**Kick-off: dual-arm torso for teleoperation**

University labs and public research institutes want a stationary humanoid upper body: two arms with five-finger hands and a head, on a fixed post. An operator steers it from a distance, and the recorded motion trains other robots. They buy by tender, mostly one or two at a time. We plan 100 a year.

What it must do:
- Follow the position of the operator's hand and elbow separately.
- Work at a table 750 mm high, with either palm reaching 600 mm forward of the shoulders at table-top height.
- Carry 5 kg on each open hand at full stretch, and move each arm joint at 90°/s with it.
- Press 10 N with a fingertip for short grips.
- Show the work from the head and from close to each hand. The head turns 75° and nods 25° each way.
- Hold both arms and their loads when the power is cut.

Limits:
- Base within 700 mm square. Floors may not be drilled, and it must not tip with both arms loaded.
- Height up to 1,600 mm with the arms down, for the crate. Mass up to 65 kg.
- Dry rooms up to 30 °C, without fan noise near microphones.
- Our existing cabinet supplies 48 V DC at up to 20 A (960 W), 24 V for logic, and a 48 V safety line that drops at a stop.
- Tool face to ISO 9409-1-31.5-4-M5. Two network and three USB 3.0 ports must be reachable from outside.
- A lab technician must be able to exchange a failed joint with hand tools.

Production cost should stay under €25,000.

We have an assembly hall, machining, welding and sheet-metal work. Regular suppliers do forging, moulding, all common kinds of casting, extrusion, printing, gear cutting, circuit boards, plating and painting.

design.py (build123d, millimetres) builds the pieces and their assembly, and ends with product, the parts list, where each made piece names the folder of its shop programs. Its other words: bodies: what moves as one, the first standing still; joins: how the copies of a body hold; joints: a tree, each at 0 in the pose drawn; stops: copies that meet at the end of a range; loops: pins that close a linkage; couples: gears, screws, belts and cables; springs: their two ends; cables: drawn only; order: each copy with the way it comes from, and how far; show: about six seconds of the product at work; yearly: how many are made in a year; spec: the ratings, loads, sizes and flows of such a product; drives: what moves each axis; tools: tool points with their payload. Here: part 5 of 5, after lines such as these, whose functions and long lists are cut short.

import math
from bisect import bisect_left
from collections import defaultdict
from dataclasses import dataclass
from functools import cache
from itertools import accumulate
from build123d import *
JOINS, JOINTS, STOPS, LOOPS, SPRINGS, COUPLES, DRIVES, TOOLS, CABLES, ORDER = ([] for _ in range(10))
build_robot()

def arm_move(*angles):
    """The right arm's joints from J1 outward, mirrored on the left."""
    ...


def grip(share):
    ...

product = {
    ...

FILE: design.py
    # Data. The cabinet's screened Ethernet line ends at the data socket; a patch lead (green) runs up the post to the bus controller's uplink.
    # Rails. The cabinet is left out; its cable ends at the supply socket, and the main cable runs up the post to the distribution board.
    #   48 V, 20 A, from the cabinet through two contactors. Fuses: 6.3 A for each arm and 3 A for the neck on the distribution board, 3 A for each wrist on the driver of J4, 1 A on each hand board.
    #   A chopper on the distribution board holds this rail under 53 V with the braking resistor (socket J9), also when the contactors are open.
    #   The resistor's branch has a 2 A slow fuse and a thermostat beside the resistor. The controller watches it through J3, and stops the arms if it is open or stays on.
    #   24 V, 2 A, from the cabinet, always on: bus controller and cameras. Each driver's logic (5 V and 3.3 V) runs from it or from the 48 V rail, whichever is higher, through a 65 V regulator.
    #   RUN, 48 V, 1 A, from ahead of the contactors through the safety relay: the 14 brakes (2 W each) and the gate drivers (12 V on each board).
    #   12 V, 3 A, from each hand board's converter.
    # Arms. The power cores (red, black) and a bus cable (blue: 24 V, RUN, return and CAN) run from driver to driver through the hollow shafts, held at the boards only, with a coil in each link.
    #   Feed, behind the 6.3 A fuse: from the distribution board's XT30 to the driver of J4, two AWG 22 cores a pole, each on its own contact of the four-way sockets J1 (in) and J2 (out) of Driver board 56.
    #   Behind the wrist's 3 A fuse (socket J7 of that driver), one AWG 24 core a pole.
    #   48 V and CAN go on to the hand board through the tool connector.
    #   Motors (socket J5): J1 and J2 4.9 A, 7.2 A at peak; J3 and J4 3.6 and 5.2 A, all from Driver board 56 over two leads and two contacts a phase. J5 to J7 2.1 and 3.5 A, from Driver board 46 over three leads.
    #   The controller holds each arm's feed to 6 A, and what passes J4 to 2.5 A. Brakes: socket J6 of their driver (white leads), switched from RUN.
    #   Encoders, under each driver: an iC-MU reads the output's nonius disc, two Hall sensors the motor's ring. Teach buttons: socket J7 of the last driver.
    # Hands. Six servo actuators, 0.3 A each, on sockets J3 to J8 of the hand board.
    # Neck. Both drives have their own driver and encoder; one cable brings 48 V and CAN from socket J4 of the distribution board.
    # Cameras. One coaxial cable each (white) to the bus controller, with 12 V on it; an arm's parts at two couplers. There is no fan: the drives give their heat to the links.
    # Earth. No mains enters the robot. The socket's earth contact lies on its shell, which is screwed into bare metal in the post.
    # Stop. The button on the cabinet's pendant, or the fence's gate switch in series with it, opens both contactors and the safety relay. They close again only by a reset button outside the fence. Without RUN the bridges are off and the brakes shut, whatever the motors feed back into the 48 V rail.
    "cables": CABLES,
    "order": ORDER,
    "show": [
        {"move": arm_move(35, 10, 8, -25, 10, -15, 0) | {"neck pitch": 22, "neck yaw": -25}, "seconds": 1.3},
        {"move": grip(1), "seconds": 1},
        {"move": arm_move(55, 25, -15, 10, -35, -45, -55) | {"neck pitch": 0, "neck yaw": 30}, "seconds": 1.5},
        {"move": arm_move(35, 10, 8, -25, 10, -15, 0) | {"neck pitch": 22, "neck yaw": 0}, "seconds": 1.2},
        {"move": grip(0), "seconds": 1},
        {"move": arm_move(0, 0, 0, 0, 0, 0, 0) | {"neck pitch": 0}, "seconds": 1},
    ],
    "spec": {"grams": 63400, "size": [None, None, 1445], "volts": 48, "watts": 960, "mates": [["Tool flange-1", "PCD 31.5"], ["Tool flange-2", "PCD 31.5"]]},
}
